**Who it is for and why**
Machine builders put screwdriving stations into assembly cells for small devices. They need a fixtured screw tightening spindle that measures its own torque. It rides on a slide, gantry or robot arm and is run by a separate controller.

**Performance**
- 1 N m peak, for the last moment of tightening
- Up to 1,100 rpm while running down at 0.5 N m
- Runs 1.2 s in every 3 s
- Torque reading within 3 % from 0.3 to 1 N m, after calibration
- Turn angle resolved to 0.5 degrees at the bit
- Bit follows the screw for at least 3 mm, at full torque too, pressing with 7 to 20 N throughout
- Bit tip wanders no more than 0.2 mm each way

**Size and mass**
- At most 355 mm long with its bit, 35 mm wide from the mounting plate, 55 mm high
- The first 65 mm behind the tip fits through a 10 mm hole
- At most 800 g

**Interfaces**
- Flat plate at one side: eight M3 screws in two rows 24 mm apart, four a row at 25 mm pitch, standing 4.5 mm out of the plate
- Bits with a 4 mm half-moon shank, 70 mm long, changed by hand
- One rearward cable with a 12-contact circular push-pull plug, 2 A a contact, for the size 10 receptacle with M11 x 0.75 thread
- From the controller: 36 V motor phases, 12 V, RS-422

**Environment**
- Indoor cell, 5 to 40 °C, dry, some dust
- Carried at up to 30 m/s²
- The cable may pull with 40 N

**Volume and making**
- 300 a year
- We are a precision machinery firm with sheet metal, machining, grinding, gear cutting, printing and assembly in house. Suppliers cover castings, mouldings, forgings, extrusions, heat treatment, coatings, electronics and standard parts.

**Design reasoning**

**What the screw asks of the drive**

The hard numbers are 1 N m at the bit, 1,100 rpm at 0.5 N m, and a width of 35 mm. A 22 mm brushless motor fits that width. The one I can buy gives 30 mN m rated at 24,000 rpm and 65 mN m for short times, so it needs a reduction of about 22. One planetary stage would need a ring gear about 21 times its sun, which doesn't fit. Two equal stages do: suns of 18 teeth, planets of 24 and a ring of 66 give 1 + 66/18 = 4.67 a stage, 21.8 in all. At an assumed 80 % efficiency that is 30 x 21.8 x 0.8 = 0.52 N m rated, 1.13 N m peak and 24,000/21.8 = 1,100 rpm.

The motor could lie on top of the gears, which would shorten the tool. But a 30 mm housing plus a 22 mm can and two 1.5 mm walls is already 55 mm high, with no board or connector. So everything lies on one centre line in a 30 mm square body, and the electronics ride on top.

**Measuring torque without measuring friction**

Motor current is the simplest signal, but a fifth of the torque is lost in the gears, and that share changes with grease and heat. A gauged output shaft would need slip rings or telemetry. I measure the reaction instead. Both stages share one ring gear, which doesn't turn, so its wires can stay still. It carries 1 - 1/(21.8 x 0.8) = 0.94 of the output torque. If efficiency falls to 70 %, that share moves by less than 1 %.

The ring gear hangs on a 7075 aluminium tube with a neck of 8 mm mean diameter and 0.4 mm wall. At 1 N m the shear stress is 940/(2 x 50.3 x 0.4) = 23 MPa, or about 430 microstrain along the 45 degree grids. Two shear rosettes sit opposite each other at one station, so heat flowing along the neck cancels. The tube's front is keyed by a pin and clamped by a nut to a bulkhead in the body. Its rear end lies in a 6802 bearing, which takes side load off the neck. The motor has its own seat in the body and clears the ring gear by 0.3 mm at its flange's spigot, so neither motor nor leads carry torque past the gauges.

A thin neck needs an overload stop. A second pin stands in a slot of the tube's free end with 0.09 mm a side. I estimate that it takes over near 4 N m, which must be tested.

**A bit that still slides at full torque**

A sliding hexagon or key is the obvious cushion. At a 3 mm radius, 1 N m is 333 N. With a friction of 0.15 that holds the bit with 50 N, far above a 7 to 20 N spring, so it would stick just when the screw is seating. I use balls: two opposite rows of five, 3 mm across, at a radius of 3.5 mm. Each carries 1,000/(10 x 3.5) = 29 N and rolls between grooves in the holder and slots in the spindle. Stroke is 4 mm. The buffer spring has about 2.2 N/mm and is squeezed 4 to 8 mm, so it presses with 9 to 18 N.

The holder's shank is ground to 5.99 mm in a 6 mm bore. With the cushion out, 28.7 mm of it is guided. The tip lies 94.5 mm ahead of that guide, so the shank's play gives 0.04 mm there. The bit's own play of 0.02 mm over 18 mm adds 0.07 mm.

Two 688 bearings, 32 mm apart in the nose, carry the spindle. Their outer rings have 0.012 mm of play in their seats, which adds 0.04 mm at the tip, 96.5 mm ahead of the front one. A wave washer sets their preload, and the feed thrust goes into a threaded brass ring tightened on its shoulder. The output shaft enters the spindle by two flats, which pass torque but no thrust. Its weakest round section, the 5 mm clip groove, sees 16 x 1,000/(π x 5³) = 41 MPa.

The chuck is a ball kept in the bit's groove by a sprung collar. Collar, spring and holder are all 9 mm across, so the front stays slim for 75 mm behind the tip, where the guard begins, and for 71 mm with the cushion pushed in.

**Making 300 a year**

At this volume no mould or casting tool earns its keep, so the metal pieces are cut from bar, apart from the springs and a sheet retainer. The body is 6061 square bar, bored from both ends. Covers, connector block and motor flange are 6061 too. Nose and knurled ring are 303 stainless. Spindle, ball sleeve and pins are 100Cr6, hardened and ground where they run or seat. The bit holder and collar are 420 stainless, hardened. Suns and planets are hobbed in 42CrMo4 and hardened, and the ring gear is broached right through from pre-hardened bar, which is why both stages share one tooth form. Planets run on bought bronze bushes. The guard is printed in PA6.

**Leads and boards**

Twelve contacts at 2 A decide the wiring. The peak of 65/13.6 = 4.8 A is about 3.9 A rms in a phase, so each phase gets two contacts. The other six carry 12 V, ground and two RS-422 pairs. The bridge is amplified and digitised in the tool, so no millivolt signal travels beside the motor phases. The board's sockets have 4, 5, 6 and 7 poles, so their plugs can't be swapped. Motor leads run along the can, over a flat of the motor flange and up through a window in the body. The gauge cable has its own window.

A magnet on the motor's rear shaft faces an angle chip with 4,000 counts a turn, or 87,000 at the bit.

**Putting it together and getting back in**

The transducer is gauged first, then gets its gear stages on the bench. This unit slides in from the rear; the two pins go in from above and the nut from the front. The motor follows with its encoder, is held by two M2 screws through the body, and is steadied at its tail by an O-ring in the motor cover. The nose arrives with spindle and chuck inside and screws on. Board, connector block and electronics cover close the top. The guard slides on last, from the side away from the mounting plate, and four M2 screws hold it to the body. It carries the type label. In service it comes off first, with the tool still on its fixture. Then the nose comes off as one unit, and four screws open the electronics.

**Check against the brief**

- Peak torque: 1.13 N m on paper, and still 1 N m at 71 % efficiency. To be tested.
- Speed: 1,100 rpm at 0.5 N m on paper, with no reserve. Back-EMF of 34.2 V plus 1.8 V in the winding uses all 36 V, so a sagging supply costs speed. So does the drop in cable and controller, which this sum leaves out: it predicts a small miss. That drop has to be worked out, and the buyer asked for as much more voltage. To be tested, at 5 °C too, where grease is stiffest.
- Duty at 40 °C: I estimate 35 K of warming on the fixture, without the guard. To be tested. That makes 75 °C, and bare metal so hot burns a hand that changes a bit or steadies the tool. So a plastic guard goes over everything from the nose to the motor cover, except on the mounting side and at a slot in its front wall, which runs from that side to the bit holder. It has 1.5 mm of wall over 1.5 mm of air, and 1 mm over 0.3 mm below the plug. The connector block's rear face stays bare, 5 mm inside the guard's edge, where a fingertip beside the plug reaches it; it still needs a plastic plate. The guard also keeps heat in, so before release the warming has to be tested with it on, at the collar too, which stays bare.
- Torque within 3 %: to be tested. Spindle friction lies after the gauges, and drag in the support bearing passes them by.
- Angle: resolution met, 360/87,000 = 0.004 degrees against 0.5. The two flats have about 4 degrees of play on reversal, the ball tracks 3 and the bit's flat 1, and thin bits wind up; the controller must allow for all of these.
- Cushion: met, 4 mm and 9 to 18 N. Sliding at full torque is to be tested.
- Tip: 0.15 mm from the fits. Bearing seats at the loose end of their tolerance, with 0.025 mm of play, make that 0.19 mm of the 0.2 mm allowed, and the bit's straightness adds to it. So the seats must be matched to their bearings, and the tip is to be tested.
- Size: met, 324.5 x 33 x 53 mm with the guard, against 355 x 35 x 55 mm. Slim front: met, 9 mm across for at least 71 mm.
- Mass: estimated at 670 to 750 g, of which the guard is 46 g. To be weighed.
- Mounting, bit and plug: met in size. The M3 threads are 5 mm deep. The guard leaves room for a plug 15 mm across.
- Contact current: open. Evenly shared, it is 3.9/2 = 1.95 A while the motor turns, but near standstill 4.8 A can stay in one phase. That is 2.4 A a contact, above the 2 A allowed; the buyer has to be asked whether the plug may carry it for 0.3 s.
- Carrying at 30 m/s²: met at the mounting, where the 0.8 kg allowed gives 24 N on eight M3 screws. The motor's tail rests on a soft O-ring, so its swing is to be tested.
- Cable pull: met for a pull straight back. 40 N at 8.8 mm height, over the screws' 6.5 mm lever, loads each of two M2.5 screws with 27 N. A sideways pull on the plug is to be tested.
- Dust: a 0.4 mm gap round the holder, without gaskets. To be tested; the tool isn't for wet cells.

Three limits belong in the manual. The T6 bit supplied is good for 0.6 N m only, and full torque takes a T10. There is no brake, so the tool holds nothing once power is off. The guard is open toward the mounting plate, 249 mm long and 53 mm high; where the plate leaves hot metal in reach there, the machine builder has to cover it. The slot in its front wall, 11 mm high, leaves the knurled ring in a fingertip's reach beside the bit holder. It has to be covered too, by no more than 6 mm ahead of the guard, so that the front stays slim for 65 mm. The machine builder has yet to agree to both covers.

design.py (build123d, millimetres) builds the pieces and their assembly, and ends with product, the parts list, where each made piece names the folder of its shop programs. Its other words: bodies: what moves as one, the first standing still; joins: how the copies of a body hold; joints: a tree, each at 0 in the pose drawn; after: joints that move first; flexible: thin and springy; stops: copies that meet at the end of a range; couples: gears, screws, belts and cables; springs: their two ends; cables: drawn only; order: each copy with the way it comes from, and how far; show: about six seconds of the product at work; stands: false if it is held, hung or bolted down; mounted: what a wall, door or bench holds; comes_out: pulls right out; planet: wheels on a carrier; carries: the load of its use; yearly: how many are made in a year; spec: the ratings, loads, sizes and flows of such a product; aside: pushed off its place meanwhile; drives: what moves each axis; tools: tool points with their payload. Part 1 of 2:

FILE: design.py
"""Fixtured screw tightening spindle, 1 N m at up to 1,100 rpm, with a reaction torque transducer.

A brushless motor, fixed in the body, drives two planetary stages. Their ring gear hangs on a gauged torsion tube and
lies in a ball bearing, so its whole reaction returns to the body through that tube. The output shaft passes through
the tube to a spindle in the nose, in which a sprung bit holder slides on two rows of balls.

Stations (..._X) are measured from the body's front face toward the motor. A round piece is built along its own
z axis from its front end, with its y axis toward the electronics cover.
"""

from math import acos, cos, degrees, pi, radians, sin, sqrt, tan
from types import SimpleNamespace
from typing import NamedTuple

from build123d import *


class Step(NamedTuple):
    """One length of a turned outline: a plain or drilled round, cone, thread or groove."""
    kind: str
    d: float
    length: float
    d_end: float
    pitch: float = 0
    start: float = 0

    @property
    def end(self):
        return self.start + self.length

    @property
    def middle(self):
        return self.start + self.length / 2


def plain(d, length):
    return Step("plain", d, length, d)


def drilled(d, length):
    return Step("drilled", d, length, d)


def cone(d, d_end, length):
    return Step("cone", d, length, d_end)


def thread(d, pitch, length):
    return Step("thread", d, length, d, pitch)


def mate(other, length):
    return thread(other.d, other.pitch, length)


def groove(d, length):
    return Step("groove", d, length, d)


def steps(start=0, **named):
    """Named steps, laid end to end from the front."""
    for name, step in named.items():
        named[name], start = step._replace(start=start), start + step.length
    return SimpleNamespace(**named)


# Fits, on the diameter; they go on the shaft, or on the hole where that takes a bought pin or bearing
PRESS = 0.02
LIGHT_PRESS = 0.012  # small hardened pins and thin sleeves
BEARING_FIT = 0.005  # k5
FLOAT = 0.012  # G6, for an outer ring that slides in its seat
GUIDE = 0.01  # g5, ground in ground
SLIP = 0.02
GLUE_GAP = 0.03
RUN = 0.04
EDGE = 0.3  # lead-in and edge break
FINE_EDGE = 0.15

# Standard parts
SPINDLE_BEARING = (8, 16, 5)  # 688
OUTPUT_BEARING = (6, 13, 5)  # 686
SUN_BEARING = (3, 7, 3)  # 683
SUPPORT_BEARING = (15, 24, 5)  # 6802
PLANET_BUSH = (3, 4.5, 6)
PITCH = {1.6: 0.35, 2: 0.4, 2.5: 0.45, 3: 0.5}
CLEARANCE = {1.6: 1.8, 2: 2.2, 2.5: 2.7}
SUNK_D, SUNK_HEAD_D, SUNK_BELOW = 1.6, 3, 0.1  # ISO 7046 M1.6
SINK_D = SUNK_HEAD_D + 2 * SUNK_BELOW
INNER_SCREW_D, INNER_HEAD_D = 2, 3.8  # ISO 4762 and ISO 14581
INNER_SINK_D = INNER_HEAD_D + 2 * SUNK_BELOW
CLIP_T = 0.7  # DIN 6799
SHIM_D, SHIM_T = 8, 0.3  # keeps the output clip off the bearing's outer ring

# Body
WIDTH = 30
AXIS_Z = WIDTH / 2 + 3  # the guard reaches 3 below the body, down to 0
TOP_Z = AXIS_Z + WIDTH / 2
BODY_L = 165
CORNER_R = 1
FRONT_FACE_D, REAR_FACE_D = 28.5, 29.8  # both ends are turned at 45 degrees down to these
BODY_BORE = steps(
    nose_thread=thread(22, 1, 8), nose_relief=groove(22.3, 2), nose_lead=cone(21, 20, 0.5), nose_pilot=plain(20, 40.5),
    bulkhead=drilled(12, 7.7), bulkhead_lead=cone(12, 13, 0.3), gauge_room=plain(22, 26.5), seat=plain(SUPPORT_BEARING[1] + FLOAT, 6),
    seat_lead=cone(SUPPORT_BEARING[1] + FLOAT, 25, 1), drive_room=drilled(25, 39), motor_room=plain(26.5, 21.5), motor_lead=cone(26.5, 27.2, 1),
    cover_pilot=plain(27.2, 4), cover_relief=groove(28.2, 1.5), cover_thread=thread(28, 0.75, 5.5))
MOUNT_D, MOUNT_DEPTH = 3, 5  # M3 for the fixture
MOUNT_FIRST_X, MOUNT_PITCH, MOUNT_COUNT, MOUNT_ROWS = 72.5, 25, 4, 24
MOUNT_HOLES = [(MOUNT_FIRST_X + k * MOUNT_PITCH, side * MOUNT_ROWS / 2) for side in (1, -1) for k in range(MOUNT_COUNT)]
WINDOWS = [(59.5, 72, 11), (125.5, 139.5, 11)]  # gauge plug, motor leads: from, to, width
WINDOW_DEPTH, WINDOW_R = 7, 3.5

# Electronics cover and connector block
COVER_X, COVER_L, COVER_W = 17.5, 113.5, 24
LOW_H, HIGH_H = 9.5, 17
RAMP_X, RAMP_R = 65.5, 15
RAMP_ANGLE = degrees(acos(1 - (HIGH_H - LOW_H) / RAMP_R))
RAMP_TOP_X = RAMP_X + RAMP_R * sin(radians(RAMP_ANGLE))
LABEL_X, LABEL_L, LABEL_W, LABEL_R, LABEL_DEPTH, LABEL_T = 98.5, 36, 16, 2, 0.4, 0.2
COVER_WALL, LOW_ROOM, HIGH_ROOM, HIGH_ROOM_X, POCKET_R, BOSS_R = 2, 8, 14.8, 80, 3.5, 3
TOP_SCREW_D, TOP_SCREW_Y, TOP_HEAD_D = 2.5, 8, 4.7  # ISO 14581
TOP_SINK_D = TOP_HEAD_D + 2 * SUNK_BELOW
LOW_SCREW_X, HIGH_SCREW_X, BLOCK_SCREW_X = 47, 127.5, 134.5
LOW_THREAD_DEPTH, TOP_THROUGH_DEPTH = 5.5, 8
BLOCK_X, BLOCK_L = COVER_X + COVER_L, 10
SOCKET_H = 8.8  # the receptacle's centre above the body
CHANNEL_W, CHANNEL_H, CHANNEL_L, CHANNEL_R = 11, 2.3, 8.5, 2  # the motor's leads pass under the block
RECEPTACLE = steps(thread=thread(11, 0.75, 8), flange=plain(14, 1), shell=plain(11.9, 5.2))  # Hirose HR10A-10R-12S
RECEPTACLE_X = BLOCK_X + BLOCK_L - RECEPTACLE.flange.start
INSERT_D, CUP_D, CUP_L, PIN_SOCKET_D = 7.8, 0.9, 2.5, 0.6
CONTACT_RINGS = [(2.6, 9), (0.95, 3)]  # radius and count

# Nose and spindle
NOSE = steps(
    ring_thread=thread(13, 0.75, 3.5), ring_relief=groove(12, 1.5), neck=plain(14.5, 3), flare=cone(14.5, 19.5, 1),
    taper=cone(19.5, 28, 10.5), rim=plain(28, 0.5), body_relief=groove(20.6, 2), body_thread=mate(BODY_BORE.nose_thread, 5),
    pilot=plain(BODY_BORE.nose_pilot.d - SLIP, 30))
NOSE_BORE = steps(
    gap=plain(10, 8), room=drilled(11, 3.6), seat=plain(SPINDLE_BEARING[1] + FLOAT, 37.4), lead=cone(SPINDLE_BEARING[1] + FLOAT, 17, 0.5),
    relief=groove(18.3, 2), thread=thread(18, 1, 5.5))
NOSE_X = -NOSE.rim.end
KNURLED_RING = steps(grip=plain(16, 9))
KNURLED_RING_BORE = steps(gap=plain(9.8, 2), relief=groove(13.3, 1.5), thread=mate(NOSE.ring_thread, 5.5))
KNURL_COUNT, KNURL_DEPTH, KNURL_W = 50, 0.1, 0.8
KNURLED_RING_X = NOSE_X + NOSE.neck.start - KNURLED_RING.grip.end
WAVE_X, WAVE_GAP, WAVE_FREE = NOSE_X + NOSE_BORE.seat.start, 0.4, 1  # 15 N of preload; a pull on the bit lays it flat without harm
# The output shaft's two flats enter the spindle's socket 1.5 before the nose's thread starts, and pass no thrust
DRIVE_D, DRIVE_FLATS, DRIVE_PLAY, SOCKET_L, DRIVE_FLAT_L, RUN_OUT_R = 6, 4.5, 0.1, 9, 9.5, 2
SPINDLE = steps(  # the sleeve is tight on the land only and slips over the slotted waist, so it doesn't close the guide
    front_seat=plain(SPINDLE_BEARING[0] + BEARING_FIT, 5), shoulder=plain(10, 1), flange=plain(12, 2), waist=plain(10 - GUIDE, 18.5),
    land=plain(10 + LIGHT_PRESS, 5.5), rear_seat=plain(SPINDLE_BEARING[0] + BEARING_FIT, 5), tail=plain(7.9, 15))
SPINDLE_BORE = steps(
    lead=cone(6.6, 6, 0.5), guide=plain(6, 33), run_out=drilled(5.8, 0.5), vent=drilled(2, 7), socket=drilled(DRIVE_FLATS + DRIVE_PLAY, 11))
SPINDLE_X = WAVE_X + WAVE_GAP
# The ring's head is tightened against the nose's end, so the wave washer alone sets the preload
THREADED_RING = steps(lip=plain(15.6, 2), thread=mate(NOSE_BORE.thread, 4), relief=groove(16.6, 2), head=plain(19.6, 2))
THREADED_RING_BORE = steps(lip_room=plain(13, 1.5), bore=plain(10, 8.5))
THREADED_RING_X = NOSE_X + NOSE.pilot.end - THREADED_RING.head.start
KEY_HOLE_D, KEY_HOLE_DEPTH, RING_KEY_R = 1.6, 3, 6.7  # for a pin spanner

# Cushion: two greased rows of balls carry the torque, 29 N a ball at 1 N m. They roll in the holder's grooves, and in the corner
# between a slot of the spindle and the sleeve; the ends of groove and slot close on them as the outer stop
CUSHION = 4
TRACK_BALL_D, TRACK_BALLS, TRACK_X, TRACK_ANGLES = 3, 5, 1, (90, 270)
BALL_SLEEVE, BALL_SLEEVE_BORE = steps(tube=plain(SPINDLE.flange.d, 23)), steps(bore=plain(10, 23))
TRACK_R = (BALL_SLEEVE_BORE.bore.d - TRACK_BALL_D) / 2
TRACK_BALL_XS = [TRACK_X + (k + 0.5) * TRACK_BALL_D for k in range(TRACK_BALLS)]
SLOT_W, SLOT_L = TRACK_BALL_D + RUN, TRACK_BALLS * TRACK_BALL_D + CUSHION / 2
GROOVE_R, CONTACT_ANGLE = 1.6, 45
GROOVE_OFFSET = (GROOVE_R - TRACK_BALL_D / 2) * cos(radians(CONTACT_ANGLE))
GROOVE_XS = (TRACK_BALL_XS[0] - CUSHION, TRACK_BALL_XS[-1] - GROOVE_OFFSET)

# Bit holder and chuck, for bits with the 4 mm half-moon shank; ball, collar and bit seat are greased
BIT_D, BIT_FLAT, BIT_FLAT_L, BIT_GROOVE_R, BIT_GROOVE_AT = 4, 0.2, 5, 1.2, 15  # the groove from the bit's rear end
HOLDER = steps(
    lip=plain(6 - RUN, 1), ring=groove(5.2, 0.85), chuck=plain(6 - RUN, 8.65), seat=plain(7.6 + PRESS, 6), shaft=plain(9, 12),
    root=cone(6.4, SPINDLE_BORE.guide.d - GUIDE, 0.4), shank=plain(SPINDLE_BORE.guide.d - GUIDE, 42.3), end=cone(SPINDLE_BORE.guide.d - GUIDE, 5, 0.8))
HOLDER_BORE = steps(seat=plain(BIT_D, 13))  # the bit's step bears on its floor
HALF_MOON_END, CHIP_ROOM_D, CHIP_ROOM_AT, CHIP_ROOM_END = HOLDER_BORE.seat.end + BIT_FLAT_L + 0.5, 2, -0.85, 21
HOLDER_X = SPINDLE_X + SPINDLE_BORE.run_out.end - CUSHION - HOLDER.end.end
SEAT_RING, SEAT_RING_BORE = steps(ring=plain(9, 4)), steps(bore=plain(7.6, 4))
SEAT_RING_X = HOLDER_X + HOLDER.shaft.start - SEAT_RING.ring.end
COLLAR = steps(sleeve=plain(9, 7), lip=plain(7.5, 1.2))
COLLAR_BORE = steps(release=plain(7.5, 1.2), cam=cone(7.5, 6, 0.75), lock=plain(6, 6.25))
COLLAR_TRAVEL = round(HOLDER.seat.start - COLLAR.lip.end, 2)
BALL_LIFT = (COLLAR_BORE.release.d - COLLAR_BORE.lock.d) / 2  # the bit is free from 0.48 on
BALL_D, BALL_X, BALL_POCKET_D = 1.5, HOLDER_X + 3.15, 1.6  # 0.15 behind the groove's middle, so the bit hardly drops
BALL_UP = (COLLAR_BORE.lock.d - BALL_D) / 2
WIRE_RING_T = 0.8  # DIN 7993 A6
COLLAR_SPRING_X, BUFFER_SPRING_X = HOLDER_X + COLLAR.sleeve.end, HOLDER_X + HOLDER.shaft.end
COLLAR_SPRING = dict(wire=0.6, outer=9, active_coils=2, free_length=9, fitted_length=SEAT_RING_X - COLLAR_SPRING_X)
BUFFER_SPRING = dict(wire=0.8, outer=8, active_coils=5, free_length=17.5, fitted_length=SPINDLE_X - BUFFER_SPRING_X)  # 9 to 18 N
BIT = steps(  # this T6 serves M2 screws up to 0.6 N m; the full torque takes a T10
    2.5, blade=plain(1.8, 16.5), run_in=cone(1.8, 3, 0.5), land=plain(3, 3), neck=plain(2.5, 9), run_out=cone(2.5, 3.7, 1),
    step=plain(3.7, 6.5), shank=plain(BIT_D - SLIP, 30.7), end=cone(BIT_D - SLIP, 3.4, 0.3))
BIT_X = HOLDER_X + HOLDER_BORE.seat.end + BIT_FLAT_L - BIT.end.end
SLEEVE_BORE_D = 1.7
SLEEVE_SWELL = [(1.2, 0), (2.5, 4.7), (2.1, 7.6)]  # radius and length of three points on each arc
SLEEVE_WAIST = [SLEEVE_SWELL[-1], (1.85, 8.8), (1.75, 10.2)]
SLEEVE_END = (1.6, BIT.blade.length)

# Transducer: the ring gear's reaction is 0.94 of the output torque, which gives 430 microstrain and 0.87 mV/V at 1 N m
GEAR_D, GEAR_SOCKET_D = 24, 21
TUBE = steps(
    thread=thread(10, 0.75, 5), relief=groove(8.9, 2), pilot=plain(BODY_BORE.bulkhead.d - SLIP, 7), flange=plain(14.6, 8),
    neck=groove(8.4, 13), hub=plain(14.6, 6), seat=plain(SUPPORT_BEARING[0] + BEARING_FIT, 5), shoulder=plain(17, 5),
    collar=plain(GEAR_D, 2), spigot=plain(GEAR_SOCKET_D - SLIP, 5))
TUBE_BORE = steps(front=plain(6.6, 20), neck=plain(7.6, 26.5), clip_room=plain(11.5, 1.5), seat=plain(OUTPUT_BEARING[1] + FLOAT, 10))
TUBE_X, NECK_FILLET = BODY_BORE.gauge_room.start - TUBE.flange.start, 1
RING_NUT, RING_NUT_BORE = steps(hexagon=plain(14.8, 3.5), flange=plain(17, 1.5)), steps(thread=mate(TUBE.thread, 5))
RING_NUT_FLATS = 13  # for a deep socket
# Both pins go in after the transducer, as far as their heads, by which they are drawn again
BODY_PIN_D = 3
BODY_PIN = steps(tip=plain(BODY_PIN_D - SLIP, 6.2), seat=plain(BODY_PIN_D + LIGHT_PRESS, 4), head=plain(5, 1))
PIN_SLOT_L, PIN_SLOT_FLOOR = 5, WIDTH / 2 - BODY_PIN.head.start - 0.3
KEY_PIN_X, KEYWAY_W = TUBE_X + TUBE.pilot.middle, 3.02
STOP_PIN_X, STOP_SLOT_W = TUBE_X + TUBE.hub.middle, 3.16  # takes over at about 4 N m
# Each rosette has its +45 and -45 degree grids at one station, so heat along the neck cancels
ROSETTE_SIZE, ROSETTE_T, ROSETTE_X = (6, 6.5), 0.1, TUBE_X + TUBE.neck.middle
# The bridge ends on a small board on a flat of the fixed flange, so no cable pulls on the neck
GAUGE_BOARD_W, GAUGE_BOARD_T, GAUGE_BOARD_R, GAUGE_BOARD_X, GAUGE_FLAT = 8, 0.8, 0.5, TUBE_X + TUBE.flange.start + 1, 4.8
GAUGE_SOCKET_AT, GAUGE_POLES, GAUGE_PADS_AT, GAUGE_PADS = 2.3, 4, 6.8, (-3, -1, 1, 3)

# Two planetary stages, 21.8 : 1, packed with grease
MODULE, PRESSURE_ANGLE, BACKLASH = 0.3, 20, 0.02
SUN_TEETH, PLANET_TEETH, PLANETS = 18, 24, 3
RING_TEETH = SUN_TEETH + 2 * PLANET_TEETH
STAGE_RATIO = 1 + RING_TEETH / SUN_TEETH
ORBIT_R = MODULE * (SUN_TEETH + PLANET_TEETH) / 2
PLANET_ANGLES = [90 + k * 360 / PLANETS for k in range(PLANETS)]
PIN_HOLE_D, PLANET_PLAY, CARRIER_D = 2, 0.1, 18.4
PLANET, PLANET_BORE = steps(teeth=plain(MODULE * (PLANET_TEETH + 2), PLANET_BUSH[2])), steps(bore=plain(*PLANET_BUSH[1:]))
PLANET_PIN = steps(  # the journal's square shoulder is the stop
    lead=cone(1.6, PIN_HOLE_D + LIGHT_PRESS, 0.5), stub=plain(PIN_HOLE_D + LIGHT_PRESS, 3.5),
    journal=drilled(PLANET_BUSH[0] - RUN, PLANET.teeth.length + 2 * PLANET_PLAY), head=plain(4.2, 0.8))
OUTPUT = steps(
    lead=cone(5, DRIVE_D - RUN, 1), shaft=plain(DRIVE_D - RUN, 55.45), clip=groove(5, CLIP_T + 0.05),
    journal=plain(OUTPUT_BEARING[0] + BEARING_FIT, SHIM_T + 2 * OUTPUT_BEARING[2]), shoulder=plain(8, 1.5), disc=plain(CARRIER_D, 6))
OUTPUT_BORE = steps(OUTPUT.disc.end - 3.5, relief=drilled(5.5, 0.5), seat=plain(SUN_BEARING[1] - BEARING_FIT, SUN_BEARING[2]))
OUTPUT_X = TUBE_X + TUBE.spigot.end - OUTPUT.journal.end
SUN = steps(  # the pilot slips into its bearing, and the pip stands 0.2 off the motor's shaft: the first stage floats
    lead=cone(2.2, SUN_BEARING[0] - GUIDE, 0.6), pilot=plain(SUN_BEARING[0] - GUIDE, 2.4), collar=plain(4, 0.5),
    teeth=plain(MODULE * (SUN_TEETH + 2), 7), stub=plain(4 + PRESS, 4), pip=cone(2, 1, 0.3))
SUN_X = OUTPUT_X + OUTPUT_BORE.seat.start
CARRIER, CARRIER_BORE = steps(disc=plain(CARRIER_D, 4)), steps(bore=plain(4, 4))
CARRIER_X = SUN_X + SUN.stub.start
CARRIER_FACES = (OUTPUT_X + OUTPUT.disc.end, CARRIER_X + CARRIER.disc.end)
MOTOR_SHAFT_D, MOTOR_SHAFT_FLAT = 3, 1.25
PINION = steps(teeth=plain(SUN.teeth.d, 6.5))
PINION_X = CARRIER_FACES[1] + 0.5
RETAINER_D, RETAINER_BORE_D, RETAINER_T = 20.6, 11, 0.8
RING_GEAR = steps(shell=plain(GEAR_D, 33))
RING_GEAR_BORE = steps(
    front=plain(GEAR_SOCKET_D, TUBE.spigot.length + RETAINER_T), teeth=plain(MODULE * (RING_TEETH - 2), 25.2), rear=plain(GEAR_SOCKET_D, 2))
RING_GEAR_X = TUBE_X + TUBE.spigot.start
RADIAL_ANGLES, RADIAL_INSET = (30, 150, 270), 2.5

# The motor's flange seats in the body and passes the motor's heat to it. Its spigot keeps the grease in, 0.3 clear of the ring gear,
# and the leads lie over its flat. It is screwed from the far side and from below
MOTOR_FLANGE = steps(spigot=plain(GEAR_SOCKET_D - 0.6, 2), collar=plain(BODY_BORE.motor_room.d - SLIP, 5))
MOTOR_FLANGE_BORE = steps(pilot=plain(8, MOTOR_FLANGE.collar.end))
MOTOR_FLANGE_X, MOTOR_FLANGE_FLAT = BODY_BORE.motor_room.start - MOTOR_FLANGE.collar.start, 10.5
SIDE_SCREW_X, SIDE_SCREW_ANGLES, SIDE_THREAD_DEPTH = MOTOR_FLANGE_X + MOTOR_FLANGE.collar.middle, (0, 270), 5
MOTOR_SCREW_R, MOTOR_SCREW_ANGLES, MOTOR_HEAD_D, MOTOR_HEAD_DEPTH = 7, (90, 210, 330), 4.2, 2.5

# Motor, encoder and tail. A plain 22 mm motor, face mounted, with the rear shaft and two holes that are sold for encoders
MOTOR = steps(pilot=plain(MOTOR_FLANGE_BORE.pilot.d - SLIP, 1.5), can=plain(22, 60))
MOTOR_X = MOTOR_FLANGE_X + MOTOR_FLANGE.collar.end - MOTOR.can.start
MOTOR_REAR_X, MOTOR_THREAD_DEPTH = MOTOR_X + MOTOR.can.end, 5
MOTOR_ROOM = steps(front=plain(3.1, 10), air_gap=plain(10.6, 42), rear=plain(3.1, 9.5))
ROTOR = steps(front=plain(MOTOR_SHAFT_D, 22.6), magnet=plain(10, 41.8), rear=plain(MOTOR_SHAFT_D, 12.9))
OUTLET_X, OUTLET_L, OUTLET_R, OUTLET_FROM, OUTLET_ARC = 185, 5, 12.2, 64, 40
HUB, HUB_BORE = steps(hub=plain(8, 5)), steps(shaft=drilled(MOTOR_SHAFT_D + GLUE_GAP, 3), pocket=plain(6.1, 2))
HUB_X = MOTOR_REAR_X + 0.5
ENCODER_D, ENCODER_FLAT, ENCODER_T, ENCODER_SCREW_R, ENCODER_LIFT, ENCODER_SOCKET_UP = 18.4, 8, 1, 6.5, 8, 1
ENCODER_X = MOTOR_REAR_X + ENCODER_LIFT
TAIL_RING = (6.5, 1.5)  # an O-ring, squeezed a fifth, steadies the motor's tail in the cover
CAP, CAP_LIFT = steps(plate=plain(19, 2), stub=plain(8.4, 1.8), ring=groove(6.6, 2), end=plain(8.4, 1.2)), 3.5
CAP_X = ENCODER_X + ENCODER_T + CAP_LIFT

# Motor cover
MOTOR_COVER = steps(
    pilot=plain(BODY_BORE.cover_pilot.d - SLIP, 5), thread=mate(BODY_BORE.cover_thread, 3.5), relief=groove(27, 1.5),
    shell=plain(29, 50.5), end=cone(29, 23, 3), boss=cone(12, 10.5, 1))
MOTOR_COVER_BORE = steps(lead=cone(26.2, 25.6, 1), room=plain(25.6, 55.5), seat=plain(20, 5))
MOTOR_COVER_X = BODY_L - MOTOR_COVER.shell.start
TAIL_SEAT = steps(disc=plain(MOTOR_COVER_BORE.seat.d - SLIP, 5))
TAIL_SEAT_BORE = steps(lead=cone(10, 9, 1), seat=plain(9, 4))
TAIL_X = MOTOR_COVER_X + MOTOR_COVER_BORE.seat.start
REAR_SCREW_R = 8

# Guard: a printed shell that keeps hands off the hot metal. It is open toward the mounting plate and slides on from the far side.
# Its outlines give station and height from the axis; below the cable's plug the wall is thin, which leaves room for a plug 15 across
GUARD_GAP, GUARD_WALL, GUARD_FROM_Y = 1.5, 1.5, -14.5
GUARD_TOP, GUARD_LOW_TOP, GUARD_HOOD_X = WIDTH / 2 + HIGH_H + GUARD_GAP + GUARD_WALL, 16.3, 146
GUARD_OUTSIDE = [
    (GUARD_HOOD_X, GUARD_TOP), (73.5, GUARD_TOP), (60.5, 27.5), (15, 27.5), (-15.5, 11), (-26.5, 11), (-26.5, -11), (-15.5, -11),
    (-2.5, -18), (222.5, -18), (222.5, GUARD_LOW_TOP)]
GUARD_INSIDE = [
    (141.5, GUARD_LOW_TOP), (141.5, 15.3), (221, 15.3), (221, -16.5), (-2, -16.5), (-15, -9.5), (-25, -9.5), (-25, 9.5), (-15, 9.5),
    (16, 26), (61, 26), (74, GUARD_TOP - GUARD_WALL), (GUARD_HOOD_X, GUARD_TOP - GUARD_WALL)]
GUARD_SLOT_X, GUARD_SLOT_W = -25.75, 11  # for the bit holder
GUARD_SCREWS = [(x, side * 11) for x in (35, 145) for side in (-1, 1)]
GUARD_PAD_D, GUARD_HEAD_Y = 6, WIDTH / 2 + 2  # the heads lie 1 below the surface, out of a finger's reach

# Signal board
BOARD_X, BOARD_L, BOARD_W, BOARD_T, BOARD_R, BOARD_LIFT = 21, 98, 18, 1.6, 2, 1.5
BOARD_Z = TOP_Z + BOARD_LIFT
BOARD_SCREWS = [(x, y) for x in (25, 94) for y in (-6, 6)]
BOARD_THREAD_DEPTH = 3.5
BOARD_NOTCH_L, BOARD_NECK_W = 12, 9
BOARD_GATE_X, BOARD_GATE_L, BOARD_GATE_DEPTH = 66, 8, 8  # an open notch for the bridge cable
# No two sockets on the board have the same number of poles, so their leads can't be swapped; the trunk's last pole stays empty
SOCKETS = dict(bridge=(57.2, 3.5, 5), hall=(87.5, 4, 6), encoder=(87.5, -4.9, 4), trunk=(114.5, -3, 7))  # JST SH: x, y, poles
RIBBON_Y = -8.4  # the ribbons pass between the trunk socket and the cover's wall
SOCKET_FRONT, SOCKET_DEPTH, SOCKET_T, PLUG_OUT = 2.6, 4.25, 2.9, 2
PHASE_X, PHASE_Y, PHASE_W, PHASE_H, PHASE_L, PHASE_PITCH = 109, 6.3, 5, 11, 8, 3.5  # the phases' in-line connector, on edge
PHASE_Z = BOARD_Z + BOARD_T + PHASE_H / 2

UPWARD = (Align.CENTER, Align.CENTER, Align.MIN)
DOWNWARD = (Align.CENTER, Align.CENTER, Align.MAX)


def polar(r, angle):
    return r * cos(radians(angle)), r * sin(radians(angle))


CONTACTS = sorted(polar(r, 100 + k * 360 / count) for r, count in CONTACT_RINGS for k in range(count))


def outline(named, edge=EDGE, inside=False, open_ends=(True, True)):
    """Radius and z along the steps. Outside corners are chamfered, except beside grooves; threads get a full lead-in."""
    row, way, points = list(vars(named).values()), -1 if inside else 1, []

    def corner(step, other, d, other_d, is_open):
        if step.kind in ("cone", "groove", "drilled") or step.kind == "thread" and inside:
            return 0
        size = min(0.65 * step.pitch or edge, step.length / 3)
        if other is None:
            return size * is_open
        drop = way * (d - other_d) / 2
        return min(size, drop if step.pitch else drop / 2) if other.kind != "groove" and drop > 0.15 else 0

    for before, step, after in zip([None, *row], row, [*row[1:], None]):
        first = corner(step, before, step.d, before and before.d_end, open_ends[0])
        last = corner(step, after, step.d_end, after and after.d, open_ends[1])
        for r, z in ((step.d / 2 - way * first, step.start), (step.d / 2, step.start + first),
                     (step.d_end / 2, step.end - last), (step.d_end / 2 - way * last, step.end)):
            if not points or abs(points[-1][0] - r) + abs(points[-1][1] - z) > 1e-6:
                points.append((r, z))
    return points


def half_section(points):
    with BuildSketch(Plane.XZ) as section:
        with BuildLine():
            Polyline((0, points[0][1]), *points, (0, points[-1][1]), close=True)
        make_face()
    return section.sketch


def shaft(named, edge=EDGE):
    return half_section(outline(named, edge))


def bore(named, edge=EDGE, open_ends=(True, True)):
    return half_section(outline(named, edge, True, open_ends))


def radial(r, z, angles=RADIAL_ANGLES):
    """Places on a round face, their z pointing outward."""
    return [Plane((*polar(r, a), z), x_dir=(0, 0, 1), z_dir=(*polar(1, a), 0)).location for a in angles]


def top_plane(height):
    """A plane above a round piece's axis; its x runs along the axis."""
    return Plane((0, height, 0), x_dir=(0, 0, 1), z_dir=(0, 1, 0))


def drill_depth(d, depth):
    """Full-diameter depth of the tap drill under a blind thread."""
    return depth + 1.6 * PITCH[d]


def drill_point(d):
    return d / 2 / tan(radians(59))


def tapped_hole(d, depth):
    """A blind tapped hole, downward from the origin."""
    core, floor = d - PITCH[d], drill_depth(d, depth)
    with BuildPart() as hole:
        with BuildSketch(Plane.XZ):
            Polygon((0, -floor - drill_point(core)), (core / 2, -floor), (core / 2, -depth), (d / 2, -depth), (d / 2, 0), (0, 0), align=None)
        revolve(axis=Axis.Z)
    return hole.part


def gear_outline(teeth, addendum=1, dedendum=1.25, thinner=BACKLASH):
    """Involute teeth, with a gap on the x axis."""
    # The hob's root radius is left off
    pitch_r = MODULE * teeth / 2
    base_r, tip_r, root_r = pitch_r * cos(radians(PRESSURE_ANGLE)), pitch_r + addendum * MODULE, pitch_r - dedendum * MODULE
    foot_r = max(base_r, root_r)

    def half_angle(r):
        involute = [tan(a) - a for a in (radians(PRESSURE_ANGLE), acos(min(base_r / r, 1)))]
        return degrees((pi * MODULE / 2 - thinner) / (2 * pitch_r) + involute[0] - involute[1])

    def flank(k, side, r):
        return Vector(polar(r, (k + 0.5) * 360 / teeth + side * half_angle(r)))

    edges = []
    for k in range(teeth):
        for side in (-1, 1):
            edges.append(Edge.make_three_point_arc(*(flank(k, side, r) for r in (foot_r, (foot_r + tip_r) / 2, tip_r))))
            if foot_r > root_r:
                edges.append(Edge.make_line(flank(k, side, root_r), flank(k, side, foot_r)))
        edges += [Edge.make_line(flank(k, -1, tip_r), flank(k, 1, tip_r)), Edge.make_line(flank(k, 1, root_r), flank(k + 1, -1, root_r))]
    return Face(Wire.combine(edges)[0])


def ring_gear_outline():
    """The room inside the ring gear, which has a tooth on the x axis."""
    return gear_outline(RING_TEETH, 1.25, 1, -BACKLASH)


def drive_section():
    """The spindle's socket: a round with two flats."""
    with BuildSketch() as section:
        Circle((DRIVE_D + DRIVE_PLAY) / 2)
        Rectangle(DRIVE_FLATS + DRIVE_PLAY, 2 * DRIVE_D, mode=Mode.INTERSECT)
    return section.sketch


def round_with_flat(d, flat):
    with BuildSketch() as section:
        Circle(d / 2)
        with Locations((flat, 0)):
            Rectangle(d, d, align=(Align.MIN, Align.CENTER), mode=Mode.SUBTRACT)
    return section.sketch


def tooth_gaps(teeth, z=0):
    """What the hob takes from a turned blank."""
    with BuildSketch(Plane.XY.offset(z)) as gaps:
        Circle(MODULE * teeth)
        add(gear_outline(teeth, addendum=1.1), mode=Mode.SUBTRACT)
    return gaps.sketch


def window_outline(start, end, width, radius=WINDOW_R):
    with BuildSketch() as window:
        with Locations(((start + end) / 2, 0)):
            RectangleRounded(end - start, width, radius)
    return window.sketch


def slot_outline(start, end, width):
    with BuildSketch() as slot:
        with Locations(((start + end) / 2, 0)):
            SlotOverall(end - start, width)
    return slot.sketch


def make_body():
    reach = 0.75 * WIDTH
    front, rear = FRONT_FACE_D / 2, REAR_FACE_D / 2
    with BuildPart() as body:
        with BuildSketch():
            RectangleRounded(WIDTH, WIDTH, CORNER_R)
        extrude(amount=BODY_L)
        revolve(half_section([(front, 0), (reach, reach - front), (reach, BODY_L - reach + rear), (rear, BODY_L)]), Axis.Z, mode=Mode.INTERSECT)
        revolve(bore(BODY_BORE), Axis.Z, mode=Mode.SUBTRACT)
        for window in WINDOWS:
            extrude(top_plane(WIDTH / 2) * window_outline(*window), -WINDOW_DEPTH, mode=Mode.SUBTRACT)
        with Locations(top_plane(WIDTH / 2)):
            with Locations([(LOW_SCREW_X, side * TOP_SCREW_Y) for side in (-1, 1)]):
                add(tapped_hole(TOP_SCREW_D, LOW_THREAD_DEPTH), mode=Mode.SUBTRACT)
            with Locations([(x, side * TOP_SCREW_Y) for x in (HIGH_SCREW_X, BLOCK_SCREW_X) for side in (-1, 1)]):
                Hole(TOP_SCREW_D / 2, TOP_THROUGH_DEPTH)
            with Locations(BOARD_SCREWS[:2]):
                add(tapped_hole(INNER_SCREW_D, BOARD_THREAD_DEPTH), mode=Mode.SUBTRACT)
            with Locations(BOARD_SCREWS[2:]):
                Hole(INNER_SCREW_D / 2, TOP_THROUGH_DEPTH)
            with Locations((KEY_PIN_X, 0), (STOP_PIN_X, 0)):
                Hole(BODY_PIN_D / 2, WIDTH / 2)
        with Locations(radial(WIDTH / 2, SIDE_SCREW_X, SIDE_SCREW_ANGLES)):
            CounterSinkHole(CLEARANCE[INNER_SCREW_D] / 2, INNER_SINK_D / 2, 3, 90)
        with Locations(Plane((-WIDTH / 2, 0, 0), x_dir=(0, 0, 1), z_dir=(-1, 0, 0))):
            with Locations(MOUNT_HOLES):
                add(tapped_hole(MOUNT_D, MOUNT_DEPTH), mode=Mode.SUBTRACT)
        with Locations(Plane((WIDTH / 2, 0, 0), x_dir=(0, 0, 1), z_dir=(1, 0, 0))):
            with Locations(GUARD_SCREWS):
                add(tapped_hole(INNER_SCREW_D, SIDE_THREAD_DEPTH), mode=Mode.SUBTRACT)
    return body.part


def cover_side():
    """The cover's side outline, from its front lower corner."""
    with BuildSketch() as side:
        with BuildLine():
            ramp = RadiusArc((RAMP_X - COVER_X, LOW_H), (RAMP_TOP_X - COVER_X, HIGH_H), -RAMP_R)
            Polyline(ramp @ 1, (COVER_L, HIGH_H), (COVER_L, 0), (0, 0), (0, LOW_H), ramp @ 0)
        make_face()
    return side.sketch


def cover_pocket(start):
    """The cover's hollow from start rearward: it goes round the screw bosses and runs out toward the connector block."""
    wide, narrow = COVER_W / 2 - COVER_WALL, TOP_SCREW_Y - BOSS_R
    boss, rear = LOW_SCREW_X - COVER_X, HIGH_SCREW_X - COVER_X
    side = [(start, wide)]
    if start < boss:
        side += [(boss - 2 * BOSS_R, wide), (boss - BOSS_R, narrow), (boss + BOSS_R, narrow), (boss + 2 * BOSS_R, wide)]
    side += [(rear - 2 * BOSS_R, wide), (rear - BOSS_R, narrow), (COVER_L + 2 * POCKET_R, narrow)]
    with BuildSketch() as pocket:
        Polygon(*[(x, -y) for x, y in side], *side[::-1], align=None)
        fillet(pocket.vertices(), POCKET_R)
    return pocket.sketch


def label_outline(margin=0):
    with BuildSketch() as label:
        RectangleRounded(LABEL_L - 2 * margin, LABEL_W - 2 * margin, LABEL_R)
    return label.sketch


def make_electronics_cover():
    with BuildPart() as cover:
        extrude(Plane.XZ * cover_side(), COVER_W / 2, both=True)
        fillet([e for e in cover.edges() if abs(e.center().Y) > COVER_W / 2 - 0.1 and e.center().Z > LOW_H - 0.1], CORNER_R)
        extrude(cover_pocket(COVER_WALL), LOW_ROOM, mode=Mode.SUBTRACT)
        extrude(cover_pocket(HIGH_ROOM_X - COVER_X), HIGH_ROOM, mode=Mode.SUBTRACT)
        with Locations([(x - COVER_X, side * TOP_SCREW_Y, h) for x, h in ((LOW_SCREW_X, LOW_H), (HIGH_SCREW_X, HIGH_H)) for side in (-1, 1)]):
            CounterSinkHole(CLEARANCE[TOP_SCREW_D] / 2, TOP_SINK_D / 2, counter_sink_angle=90)
    return cover.part


def block_outline():
    with BuildSketch() as block:
        Rectangle(COVER_W, HIGH_H, align=(Align.CENTER, Align.MIN))
        fillet(block.vertices().group_by(Axis.Y)[-1], CORNER_R)
    return block.sketch


def channel_outline():
    """It runs out through the block's underside."""
    with BuildSketch() as channel:
        with Locations((0, CHANNEL_H)):
            RectangleRounded(CHANNEL_W, CHANNEL_H + 2 * CHANNEL_R, CHANNEL_R, align=(Align.CENTER, Align.MAX))
    return channel.sketch


def make_connector_block():
    with BuildPart() as block:
        extrude(block_outline(), BLOCK_L)
        extrude(channel_outline(), CHANNEL_L, mode=Mode.SUBTRACT)
        with Locations((0, SOCKET_H)):
            Hole(RECEPTACLE.thread.d / 2)
        with Locations(top_plane(HIGH_H)):
            with Locations([(BLOCK_SCREW_X - BLOCK_X, side * TOP_SCREW_Y) for side in (-1, 1)]):
                CounterSinkHole(CLEARANCE[TOP_SCREW_D] / 2, TOP_SINK_D / 2, counter_sink_angle=90)
    return block.part


def make_type_label():
    with BuildPart() as label:
        extrude(label_outline(0.4), LABEL_T)
    return label.part


def guard_places(y):
    """The guard's screw places at a distance from the axis, their z pointing outward."""
    return [Plane((x, y, z), x_dir=(1, 0, 0), z_dir=(0, 1, 0)).location for x, z in GUARD_SCREWS]


def make_guard():
    inner = WIDTH / 2 + GUARD_GAP
    walls = (GUARD_OUTSIDE + GUARD_INSIDE, GUARD_FROM_Y, inner)
    side = (GUARD_OUTSIDE + [(GUARD_HOOD_X, GUARD_LOW_TOP)], inner, inner + GUARD_WALL)
    with BuildPart() as guard:
        for points, start, end in (walls, side):
            with BuildSketch(Plane.XZ.offset(-(start + end) / 2)):
                Polygon(*points, align=None)
            extrude(amount=(end - start) / 2, both=True)
        with Locations((GUARD_SLOT_X, GUARD_SLOT_W / 2, 0)):
            Box(2 * GUARD_WALL, WIDTH, GUARD_SLOT_W, align=(Align.CENTER, Align.MAX, Align.CENTER), mode=Mode.SUBTRACT)
        with Locations(guard_places(WIDTH / 2)):
            Cylinder(GUARD_PAD_D / 2, GUARD_GAP, align=UPWARD)
        with Locations(guard_places(GUARD_HEAD_Y)):
            CounterSinkHole(CLEARANCE[INNER_SCREW_D] / 2, INNER_SINK_D / 2, 3, 90)
            Cylinder(INNER_SINK_D / 2, GUARD_WALL, align=UPWARD, mode=Mode.SUBTRACT)
        extrude(Pos(LABEL_X, 0, GUARD_TOP) * label_outline(), -LABEL_DEPTH, mode=Mode.SUBTRACT)
    return guard.part


def make_motor_cover():
    with BuildPart() as cover:
        revolve(shaft(MOTOR_COVER), Axis.Z)
        revolve(bore(MOTOR_COVER_BORE, EDGE, (True, False)), Axis.Z, mode=Mode.SUBTRACT)
        with Locations((0, 0, MOTOR_COVER.end.end)), PolarLocations(REAR_SCREW_R, 2):
            CounterSinkHole(CLEARANCE[SUNK_D] / 2, SINK_D / 2, 4, 90)
    return cover.part


def make_tail_seat():
    with BuildPart() as seat:
        revolve(shaft(TAIL_SEAT), Axis.Z)
        revolve(bore(TAIL_SEAT_BORE), Axis.Z, mode=Mode.SUBTRACT)
        with PolarLocations(REAR_SCREW_R, 2):
            Hole(SUNK_D / 2)
    return seat.part


def make_nose():
    with BuildPart() as nose:
        revolve(shaft(NOSE), Axis.Z)
        revolve(bore(NOSE_BORE, FINE_EDGE), Axis.Z, mode=Mode.SUBTRACT)
    return nose.part


def make_knurled_ring():
    with BuildPart() as ring:
        revolve(shaft(KNURLED_RING), Axis.Z)
        revolve(bore(KNURLED_RING_BORE, 0), Axis.Z, mode=Mode.SUBTRACT)
        with BuildSketch():
            with PolarLocations(KNURLED_RING.grip.d / 2, KNURL_COUNT):
                Polygon((0, KNURL_W / 2), (-KNURL_DEPTH, 0), (0, -KNURL_W / 2), align=None)
        extrude(amount=KNURLED_RING.grip.length, mode=Mode.SUBTRACT)
    return ring.part


def make_threaded_ring():
    with BuildPart() as ring:
        revolve(shaft(THREADED_RING), Axis.Z)
        revolve(bore(THREADED_RING_BORE), Axis.Z, mode=Mode.SUBTRACT)
        with Locations((0, 0, THREADED_RING.head.end)), PolarLocations(RING_KEY_R, 2):
            Hole(KEY_HOLE_D / 2, KEY_HOLE_DEPTH)
    return ring.part


def make_spindle():
    with BuildPart() as spindle:
        revolve(shaft(SPINDLE), Axis.Z)
        revolve(bore(SPINDLE_BORE), Axis.Z, mode=Mode.SUBTRACT)
        extrude(top_plane(0) * slot_outline(TRACK_X - SPINDLE_X, TRACK_X - SPINDLE_X + SLOT_L, SLOT_W), SPINDLE.waist.d, both=True, mode=Mode.SUBTRACT)
        extrude(Plane.XY.offset(SPINDLE.tail.end) * drive_section(), -SOCKET_L, mode=Mode.SUBTRACT)
        with Locations((0, 0, SPINDLE.tail.end)):
            CounterSinkHole(DRIVE_FLATS / 2, DRIVE_D / 2 + EDGE, 2, 90)
    return spindle.part


def make_ball_sleeve():
    with BuildPart() as sleeve:
        revolve(shaft(BALL_SLEEVE, FINE_EDGE), Axis.Z)
        revolve(bore(BALL_SLEEVE_BORE), Axis.Z, mode=Mode.SUBTRACT)
    return sleeve.part


def half_moon():
    return round_with_flat(BIT_D, BIT_FLAT + SLIP)


def ball_groove():
    """Round in section and at both ends."""
    start, end = (x - HOLDER_X for x in GROOVE_XS)
    with BuildPart() as cutter:
        with BuildSketch(Plane.XZ):
            with Locations((0, (start + end) / 2)):
                SlotCenterToCenter(end - start, 2 * GROOVE_R, rotation=90)
            split(bisect_by=Plane.YZ)
        revolve(axis=Axis.Z)
    return cutter.part


def make_bit_holder():
    with BuildPart() as holder:
        revolve(shaft(HOLDER, FINE_EDGE), Axis.Z)
        revolve(bore(HOLDER_BORE, EDGE, (True, False)), Axis.Z, mode=Mode.SUBTRACT)
        extrude(half_moon(), HALF_MOON_END, mode=Mode.SUBTRACT)  # broached over a chip room instead of spark-eroded
        with Locations((CHIP_ROOM_AT, 0)):
            Cylinder(CHIP_ROOM_D / 2, CHIP_ROOM_END, align=UPWARD, mode=Mode.SUBTRACT)
        with Locations(top_plane(BALL_UP)), Locations((BALL_X - HOLDER_X, 0)):  # its round floor keeps the ball out of the bore
            Cylinder(BALL_POCKET_D / 2, BALL_D, align=UPWARD, mode=Mode.SUBTRACT)
            Sphere(BALL_POCKET_D / 2, mode=Mode.SUBTRACT)
        with PolarLocations(TRACK_R + GROOVE_OFFSET, len(TRACK_ANGLES), TRACK_ANGLES[0]):
            add(ball_groove(), mode=Mode.SUBTRACT)
    return holder.part


def make_seat_ring():
    with BuildPart() as ring:
        revolve(shaft(SEAT_RING, FINE_EDGE), Axis.Z)
        revolve(bore(SEAT_RING_BORE, FINE_EDGE), Axis.Z, mode=Mode.SUBTRACT)
    return ring.part


def make_collar():
    with BuildPart() as collar:
        revolve(shaft(COLLAR, FINE_EDGE), Axis.Z)
        revolve(bore(COLLAR_BORE, FINE_EDGE), Axis.Z, mode=Mode.SUBTRACT)
    return collar.part


def make_tip_sleeve():
    with BuildPart() as sleeve:
        with BuildSketch(Plane.XZ):
            with BuildLine():
                ThreePointArc(*SLEEVE_SWELL)
                ThreePointArc(*SLEEVE_WAIST)
                Polyline(SLEEVE_WAIST[-1], SLEEVE_END, (SLEEVE_BORE_D / 2, SLEEVE_END[1]), (SLEEVE_BORE_D / 2, 0), SLEEVE_SWELL[0])
            make_face()
        revolve(axis=Axis.Z)
    return sleeve.part


def tube(outer, inner, length):
    with BuildPart() as piece:
        with BuildSketch():
            Circle(outer / 2)
            Circle(inner / 2, mode=Mode.SUBTRACT)
        extrude(amount=length)
    return piece.part


def make_collar_spring():
    return tube(COLLAR_SPRING["outer"], COLLAR_SPRING["outer"] - 2 * COLLAR_SPRING["wire"], COLLAR_SPRING["fitted_length"])


def make_buffer_spring():
    return tube(BUFFER_SPRING["outer"], BUFFER_SPRING["outer"] - 2 * BUFFER_SPRING["wire"], BUFFER_SPRING["fitted_length"])


def tube_slots():
    """Keyway and overload slot: from, to, width."""
    return [(x - TUBE_X - PIN_SLOT_L / 2, x - TUBE_X + PIN_SLOT_L / 2, width) for x, width in ((KEY_PIN_X, KEYWAY_W), (STOP_PIN_X, STOP_SLOT_W))]


def make_torsion_tube():
    with BuildPart() as transducer:
        revolve(shaft(TUBE), Axis.Z)
        fillet([e for e in transducer.edges().filter_by(GeomType.CIRCLE) if abs(2 * e.radius - TUBE.neck.d) < 0.01], NECK_FILLET)
        revolve(bore(TUBE_BORE, 0), Axis.Z, mode=Mode.SUBTRACT)
        chamfer([transducer.edges().filter_by(GeomType.CIRCLE).group_by(Axis.Z)[end].sort_by(SortBy.RADIUS)[0] for end in (0, -1)], EDGE)
        for slot in tube_slots():
            extrude(top_plane(PIN_SLOT_FLOOR) * slot_outline(*slot), TUBE.hub.d / 2, mode=Mode.SUBTRACT)
        with Locations((0, GAUGE_FLAT, GAUGE_BOARD_X - TUBE_X)):
            Box(TUBE.flange.d, TUBE.flange.d, GAUGE_BOARD_W, align=(Align.CENTER, Align.MIN, Align.MIN), mode=Mode.SUBTRACT)
        with Locations(radial(TUBE.spigot.d / 2, TUBE.spigot.start + RADIAL_INSET)):
            Hole(SUNK_D / 2, 5)
    return transducer.part


def make_ring_nut():
    with BuildPart() as nut:
        revolve(shaft(RING_NUT), Axis.Z)
        revolve(bore(RING_NUT_BORE), Axis.Z, mode=Mode.SUBTRACT)
        with BuildSketch():
            Circle(RING_NUT.flange.d)
            RegularPolygon(RING_NUT_FLATS / 2, 6, major_radius=False, mode=Mode.SUBTRACT)
        extrude(amount=RING_NUT.hexagon.length, mode=Mode.SUBTRACT)
    return nut.part


def make_body_pin():
    with BuildPart() as pin:
        revolve(shaft(BODY_PIN), Axis.Z)
    return pin.part


def make_gauge_board():
    with BuildPart() as board:
        with BuildSketch():
            RectangleRounded(GAUGE_BOARD_W, GAUGE_BOARD_W, GAUGE_BOARD_R, align=(Align.MIN, Align.CENTER))
        extrude(amount=GAUGE_BOARD_T)
    return board.part


def make_output_carrier():
    with BuildPart() as carrier:
        revolve(shaft(OUTPUT), Axis.Z)
        revolve(bore(OUTPUT_BORE, FINE_EDGE, (False, True)), Axis.Z, mode=Mode.SUBTRACT)
        with BuildSketch(top_plane(0)):  # two flats that run out at the cutter's radius
            with GridLocations(0, DRIVE_FLATS - RUN + DRIVE_D, 1, 2):
                RectangleRounded(2 * (DRIVE_FLAT_L + RUN_OUT_R), DRIVE_D, RUN_OUT_R)
        extrude(amount=DRIVE_D, both=True, mode=Mode.SUBTRACT)
        with Locations((0, 0, OUTPUT.disc.end)), PolarLocations(ORBIT_R, PLANETS, PLANET_ANGLES[0]):
            CounterSinkHole(PIN_HOLE_D / 2, PIN_HOLE_D / 2 + FINE_EDGE, counter_sink_angle=90)
    return carrier.part


def make_first_carrier():
    with BuildPart() as carrier:
        revolve(shaft(CARRIER), Axis.Z)
        revolve(bore(CARRIER_BORE, FINE_EDGE), Axis.Z, mode=Mode.SUBTRACT)
        with Locations((0, 0, CARRIER.disc.end)), PolarLocations(ORBIT_R, PLANETS, PLANET_ANGLES[0]):
            CounterSinkHole(PIN_HOLE_D / 2, PIN_HOLE_D / 2 + FINE_EDGE, counter_sink_angle=90)
    return carrier.part


def make_planet_pin():
    with BuildPart() as pin:
        revolve(shaft(PLANET_PIN, FINE_EDGE), Axis.Z)
    return pin.part


def make_planet():
    with BuildPart() as planet:
        revolve(shaft(PLANET), Axis.Z)
        extrude(tooth_gaps(PLANET_TEETH), PLANET.teeth.length, mode=Mode.SUBTRACT)
        revolve(bore(PLANET_BORE), Axis.Z, mode=Mode.SUBTRACT)
    return planet.part


def pinion_hole():
    """The motor's 3 mm shaft with its flat, and room for the adhesive."""
    return round_with_flat(MOTOR_SHAFT_D + GLUE_GAP, MOTOR_SHAFT_FLAT + SLIP)


def pinion_blank():
    """The teeth are chamfered at the end that slides into mesh."""
    return outline(PINION, open_ends=(True, False))


def make_motor_pinion():
    with BuildPart() as pinion:
        revolve(half_section(pinion_blank()), Axis.Z)
        extrude(tooth_gaps(SUN_TEETH), PINION.teeth.length, mode=Mode.SUBTRACT)
        extrude(pinion_hole(), PINION.teeth.length, mode=Mode.SUBTRACT)
        with Locations((0, 0, PINION.teeth.length)):
            CounterSinkHole(1, MOTOR_SHAFT_D / 2 + EDGE, 2, 90)
    return pinion.part


def make_sun_shaft():
    with BuildPart() as sun:
        revolve(shaft(SUN), Axis.Z)
        extrude(tooth_gaps(SUN_TEETH, SUN.teeth.start), SUN.teeth.length, mode=Mode.SUBTRACT)
    return sun.part


def make_ring_gear():
    with BuildPart() as ring:
        revolve(shaft(RING_GEAR), Axis.Z)
        for socket, open_ends in ((RING_GEAR_BORE.front, (True, False)), (RING_GEAR_BORE.rear, (False, True))):
            revolve(bore(steps(socket.start, socket=socket), EDGE, open_ends), Axis.Z, mode=Mode.SUBTRACT)
        with Locations(radial(GEAR_D / 2, RADIAL_INSET)):
            CounterSinkHole(CLEARANCE[SUNK_D] / 2, SINK_D / 2, 2, 90)
        extrude(ring_gear_outline(), RING_GEAR.shell.end, (0, 0, 1), mode=Mode.SUBTRACT)
    return ring.part


def make_bearing_retainer():
    return tube(RETAINER_D, RETAINER_BORE_D, RETAINER_T)


def make_motor_flange():
    with BuildPart() as flange:
        revolve(shaft(MOTOR_FLANGE), Axis.Z)
        revolve(bore(MOTOR_FLANGE_BORE), Axis.Z, mode=Mode.SUBTRACT)
        with Locations([Plane((*polar(MOTOR_SCREW_R, a), 0), z_dir=(0, 0, -1)) for a in MOTOR_SCREW_ANGLES]):
            CounterBoreHole(CLEARANCE[INNER_SCREW_D] / 2, MOTOR_HEAD_D / 2, MOTOR_HEAD_DEPTH)
        with Locations(radial(MOTOR_FLANGE.collar.d / 2, MOTOR_FLANGE.collar.middle, SIDE_SCREW_ANGLES)):
            add(tapped_hole(INNER_SCREW_D, SIDE_THREAD_DEPTH), mode=Mode.SUBTRACT)
        with Locations((0, MOTOR_FLANGE_FLAT)):
            Box(WIDTH, WIDTH, MOTOR_FLANGE.collar.end, align=(Align.CENTER, Align.MIN, Align.MIN), mode=Mode.SUBTRACT)
    return flange.part


def make_magnet_hub():
    with BuildPart() as hub:
        revolve(shaft(HUB), Axis.Z)
        revolve(bore(HUB_BORE), Axis.Z, mode=Mode.SUBTRACT)
    return hub.part


def make_encoder_cap():
    with BuildPart() as cap:
        revolve(shaft(CAP), Axis.Z)
        with Locations((0, 0, CAP.plate.end)), PolarLocations(ENCODER_SCREW_R, 2):
            CounterSinkHole(CLEARANCE[INNER_SCREW_D] / 2, INNER_SINK_D / 2, counter_sink_angle=90)
    return cap.part

def make_encoder_board():
    with BuildPart() as board:
        with BuildSketch():
            Circle(ENCODER_D / 2)
            with Locations((0, ENCODER_FLAT)):
                Rectangle(ENCODER_D, ENCODER_D, align=(Align.CENTER, Align.MIN), mode=Mode.SUBTRACT)
        extrude(amount=ENCODER_T)
        with PolarLocations(ENCODER_SCREW_R, 2):
            Hole(CLEARANCE[INNER_SCREW_D] / 2)
    return board.part


def make_signal_board():
    with BuildPart() as board:
        with BuildSketch():
            RectangleRounded(BOARD_L, BOARD_W, BOARD_R, align=(Align.MIN, Align.CENTER))
            with Locations([(LOW_SCREW_X - BOARD_X, side * (BOARD_NECK_W + BOARD_W) / 2) for side in (-1, 1)]):
                RectangleRounded(BOARD_NOTCH_L, BOARD_W, BOSS_R, mode=Mode.SUBTRACT)
            with Locations((BOARD_GATE_X - BOARD_X, -BOARD_W / 2)):
                RectangleRounded(BOARD_GATE_L, 2 * BOARD_GATE_DEPTH, BOARD_R, mode=Mode.SUBTRACT)
        extrude(amount=BOARD_T)
        with Locations([(x - BOARD_X, y) for x, y in BOARD_SCREWS]):
            Hole(CLEARANCE[INNER_SCREW_D] / 2)
    return board.part


# Bought parts
def motor_threads():
    """The motor's tapped holes: size, mouth and way out."""
    return ([(INNER_SCREW_D, Vector(*polar(MOTOR_SCREW_R, a), MOTOR.can.start), Vector(0, 0, -1)) for a in MOTOR_SCREW_ANGLES]
            + [(INNER_SCREW_D, Vector(side * ENCODER_SCREW_R, 0, MOTOR.can.end), Vector(0, 0, 1)) for side in (-1, 1)])


def make_motor_stator():
    with BuildPart() as stator:
        revolve(shaft(MOTOR), Axis.Z)
        with BuildSketch(Plane.XZ.rotated((0, 0, OUTLET_FROM))):  # lead outlet
            with Locations((OUTLET_R, OUTLET_X - MOTOR_X)):
                Rectangle(2, OUTLET_L, align=(Align.MAX, Align.MIN))
        revolve(axis=Axis.Z, revolution_arc=OUTLET_ARC)
        revolve(bore(MOTOR_ROOM, 0), Axis.Z, mode=Mode.SUBTRACT)
        for d, mouth, out in motor_threads():
            with Locations(Plane(mouth, z_dir=out)):
                Hole(d / 2, MOTOR_THREAD_DEPTH)
    return stator.part


def make_motor_rotor():
    with BuildPart() as rotor:
        revolve(shaft(ROTOR), Axis.Z)
        with Locations((MOTOR_SHAFT_FLAT, 0)):
            Box(1, MOTOR_SHAFT_D, PINION.teeth.length, align=(Align.MIN, Align.CENTER, Align.MIN), mode=Mode.SUBTRACT)
    return rotor.part


def hexalobe(across):
    """The six-lobed drive of ISO 10664."""
    with BuildSketch() as lobes:
        with BuildLine():
            for k in range(12):
                ThreePointArc(polar(0.43 * across, 30 * k - 15), polar((0.36 if k % 2 else 0.5) * across, 30 * k), polar(0.43 * across, 30 * k + 15))
        make_face()
    return lobes.sketch


def make_bit():
    with BuildPart() as bit:
        revolve(shaft(BIT, 0), Axis.Z)
        extrude(hexalobe(1.7), BIT.blade.start)
        revolve(shaft(steps(lead=cone(1.1, 1.9, 0.4), rest=plain(2 * BIT_D, BIT.end.end)), 0), Axis.Z, mode=Mode.INTERSECT)
        with Locations((0, 0, BIT.end.end - BIT_GROOVE_AT)):
            Torus(BALL_UP - BALL_POCKET_D / 2 + BIT_GROOVE_R, BIT_GROOVE_R, mode=Mode.SUBTRACT)
        with Locations((BIT_FLAT, 0, BIT.end.end)):
            Box(BIT_D, 2 * BIT_D, BIT_FLAT_L, align=(Align.MIN, Align.CENTER, Align.MAX), mode=Mode.SUBTRACT)
    return bit.part


def make_receptacle():
    mouth = RECEPTACLE.shell.end
    with BuildPart() as receptacle:
        revolve(shaft(RECEPTACLE), Axis.Z)
        revolve(bore(steps(insert=plain(INSERT_D, mouth - 4.5), mouth=plain(9.6, 4.5))), Axis.Z, mode=Mode.SUBTRACT)
        with Locations((0, 0, mouth)), PolarLocations(4.7, 5, 90):  # keyways
            Box(1.2, 1.4, 4.5, align=DOWNWARD, mode=Mode.SUBTRACT)
    return receptacle.part


def make_receptacle_insert():
    face = RECEPTACLE.shell.end - 2
    with BuildPart() as insert:
        Cylinder(INSERT_D / 2, face, align=UPWARD)
        with Locations(CONTACTS):
            Cylinder(CUP_D / 2, CUP_L, align=DOWNWARD)
            with Locations((0, 0, face)):
                Hole(PIN_SOCKET_D / 2, 3)
    return insert.part


def phase_section(wall=0):
    """Rounded at the top only, which keys it."""
    with BuildSketch() as section:
        Rectangle(PHASE_W - 2 * wall, PHASE_H - 2 * wall)
        fillet(section.vertices().group_by(Axis.Y)[-1], 2 - wall)
    return section.sketch


def make_phase_socket():
    with BuildPart() as socket:
        extrude(phase_section(), PHASE_L)
        extrude(phase_section(0.6), PHASE_L / 2, mode=Mode.SUBTRACT)
    return socket.part


def make_phase_plug():
    with BuildPart() as plug:
        extrude(phase_section(), -PHASE_L)
        extrude(phase_section(0.6 - PRESS), PHASE_L / 2)
    return plug.part


def make_socket(poles):
    """JST SH header; its mouth is at the origin and looks along z."""
    with BuildPart() as socket:
        Box(poles + 2, SOCKET_T, SOCKET_DEPTH, align=DOWNWARD)
        Box(poles + 0.8, 2, 3, align=DOWNWARD, mode=Mode.SUBTRACT)
        with Locations((0, 1)):  # key
            Box(1, 0.4, 3, align=DOWNWARD, mode=Mode.SUBTRACT)
    return socket.part


def make_plug(poles):
    with BuildPart() as plug:
        Box(poles + 0.8 + 2 * PRESS, 2 + 2 * PRESS, 3, align=DOWNWARD)
        Box(poles + 1.8, 2.7, PLUG_OUT, align=UPWARD)
        with Locations((0, 1)):
            Box(1, 0.4, 3, align=DOWNWARD)
    return plug.part


def make_rosette():
    """The foil as it lies on top of the torsion neck."""
    with BuildPart() as foil:
        Cylinder(TUBE.neck.d / 2 + ROSETTE_T, 10)
        Hole(TUBE.neck.d / 2)
        with BuildSketch(top_plane(0)):
            Rectangle(*ROSETTE_SIZE, rotation=90)
        extrude(amount=TUBE.neck.d, mode=Mode.INTERSECT)
    return foil.part


def make_inner_ring(d, outer, width):
    with BuildPart() as ring:
        Cylinder((d + 0.32 * (outer - d)) / 2, width, align=UPWARD)
        revolve(bore(steps(bore=plain(d, width)), FINE_EDGE), Axis.Z, mode=Mode.SUBTRACT)
    return ring.part


def make_outer_ring(d, outer, width):
    with BuildPart() as ring:
        revolve(shaft(steps(ring=plain(outer, width))), Axis.Z)
        Hole((d + 0.32 * (outer - d)) / 2 + 0.2)
    return ring.part


def make_planet_bush(d, outer, length):
    with BuildPart() as bush:
        revolve(shaft(steps(bush=plain(outer + PRESS, length)), FINE_EDGE), Axis.Z)
        revolve(bore(steps(bore=plain(d, length)), EDGE), Axis.Z, mode=Mode.SUBTRACT)
    return bush.part


def make_pin(d, length):
    with BuildPart() as pin:
        revolve(shaft(steps(pin=plain(d, length)), min(d / 10, length / 12)), Axis.Z)
    return pin.part


def make_ball(d):
    with BuildPart() as ball:
        Sphere(d / 2)
    return ball.part


def make_o_ring(d, cord):
    with BuildPart() as ring:
        Torus((d + cord) / 2, cord / 2)
    return ring.part
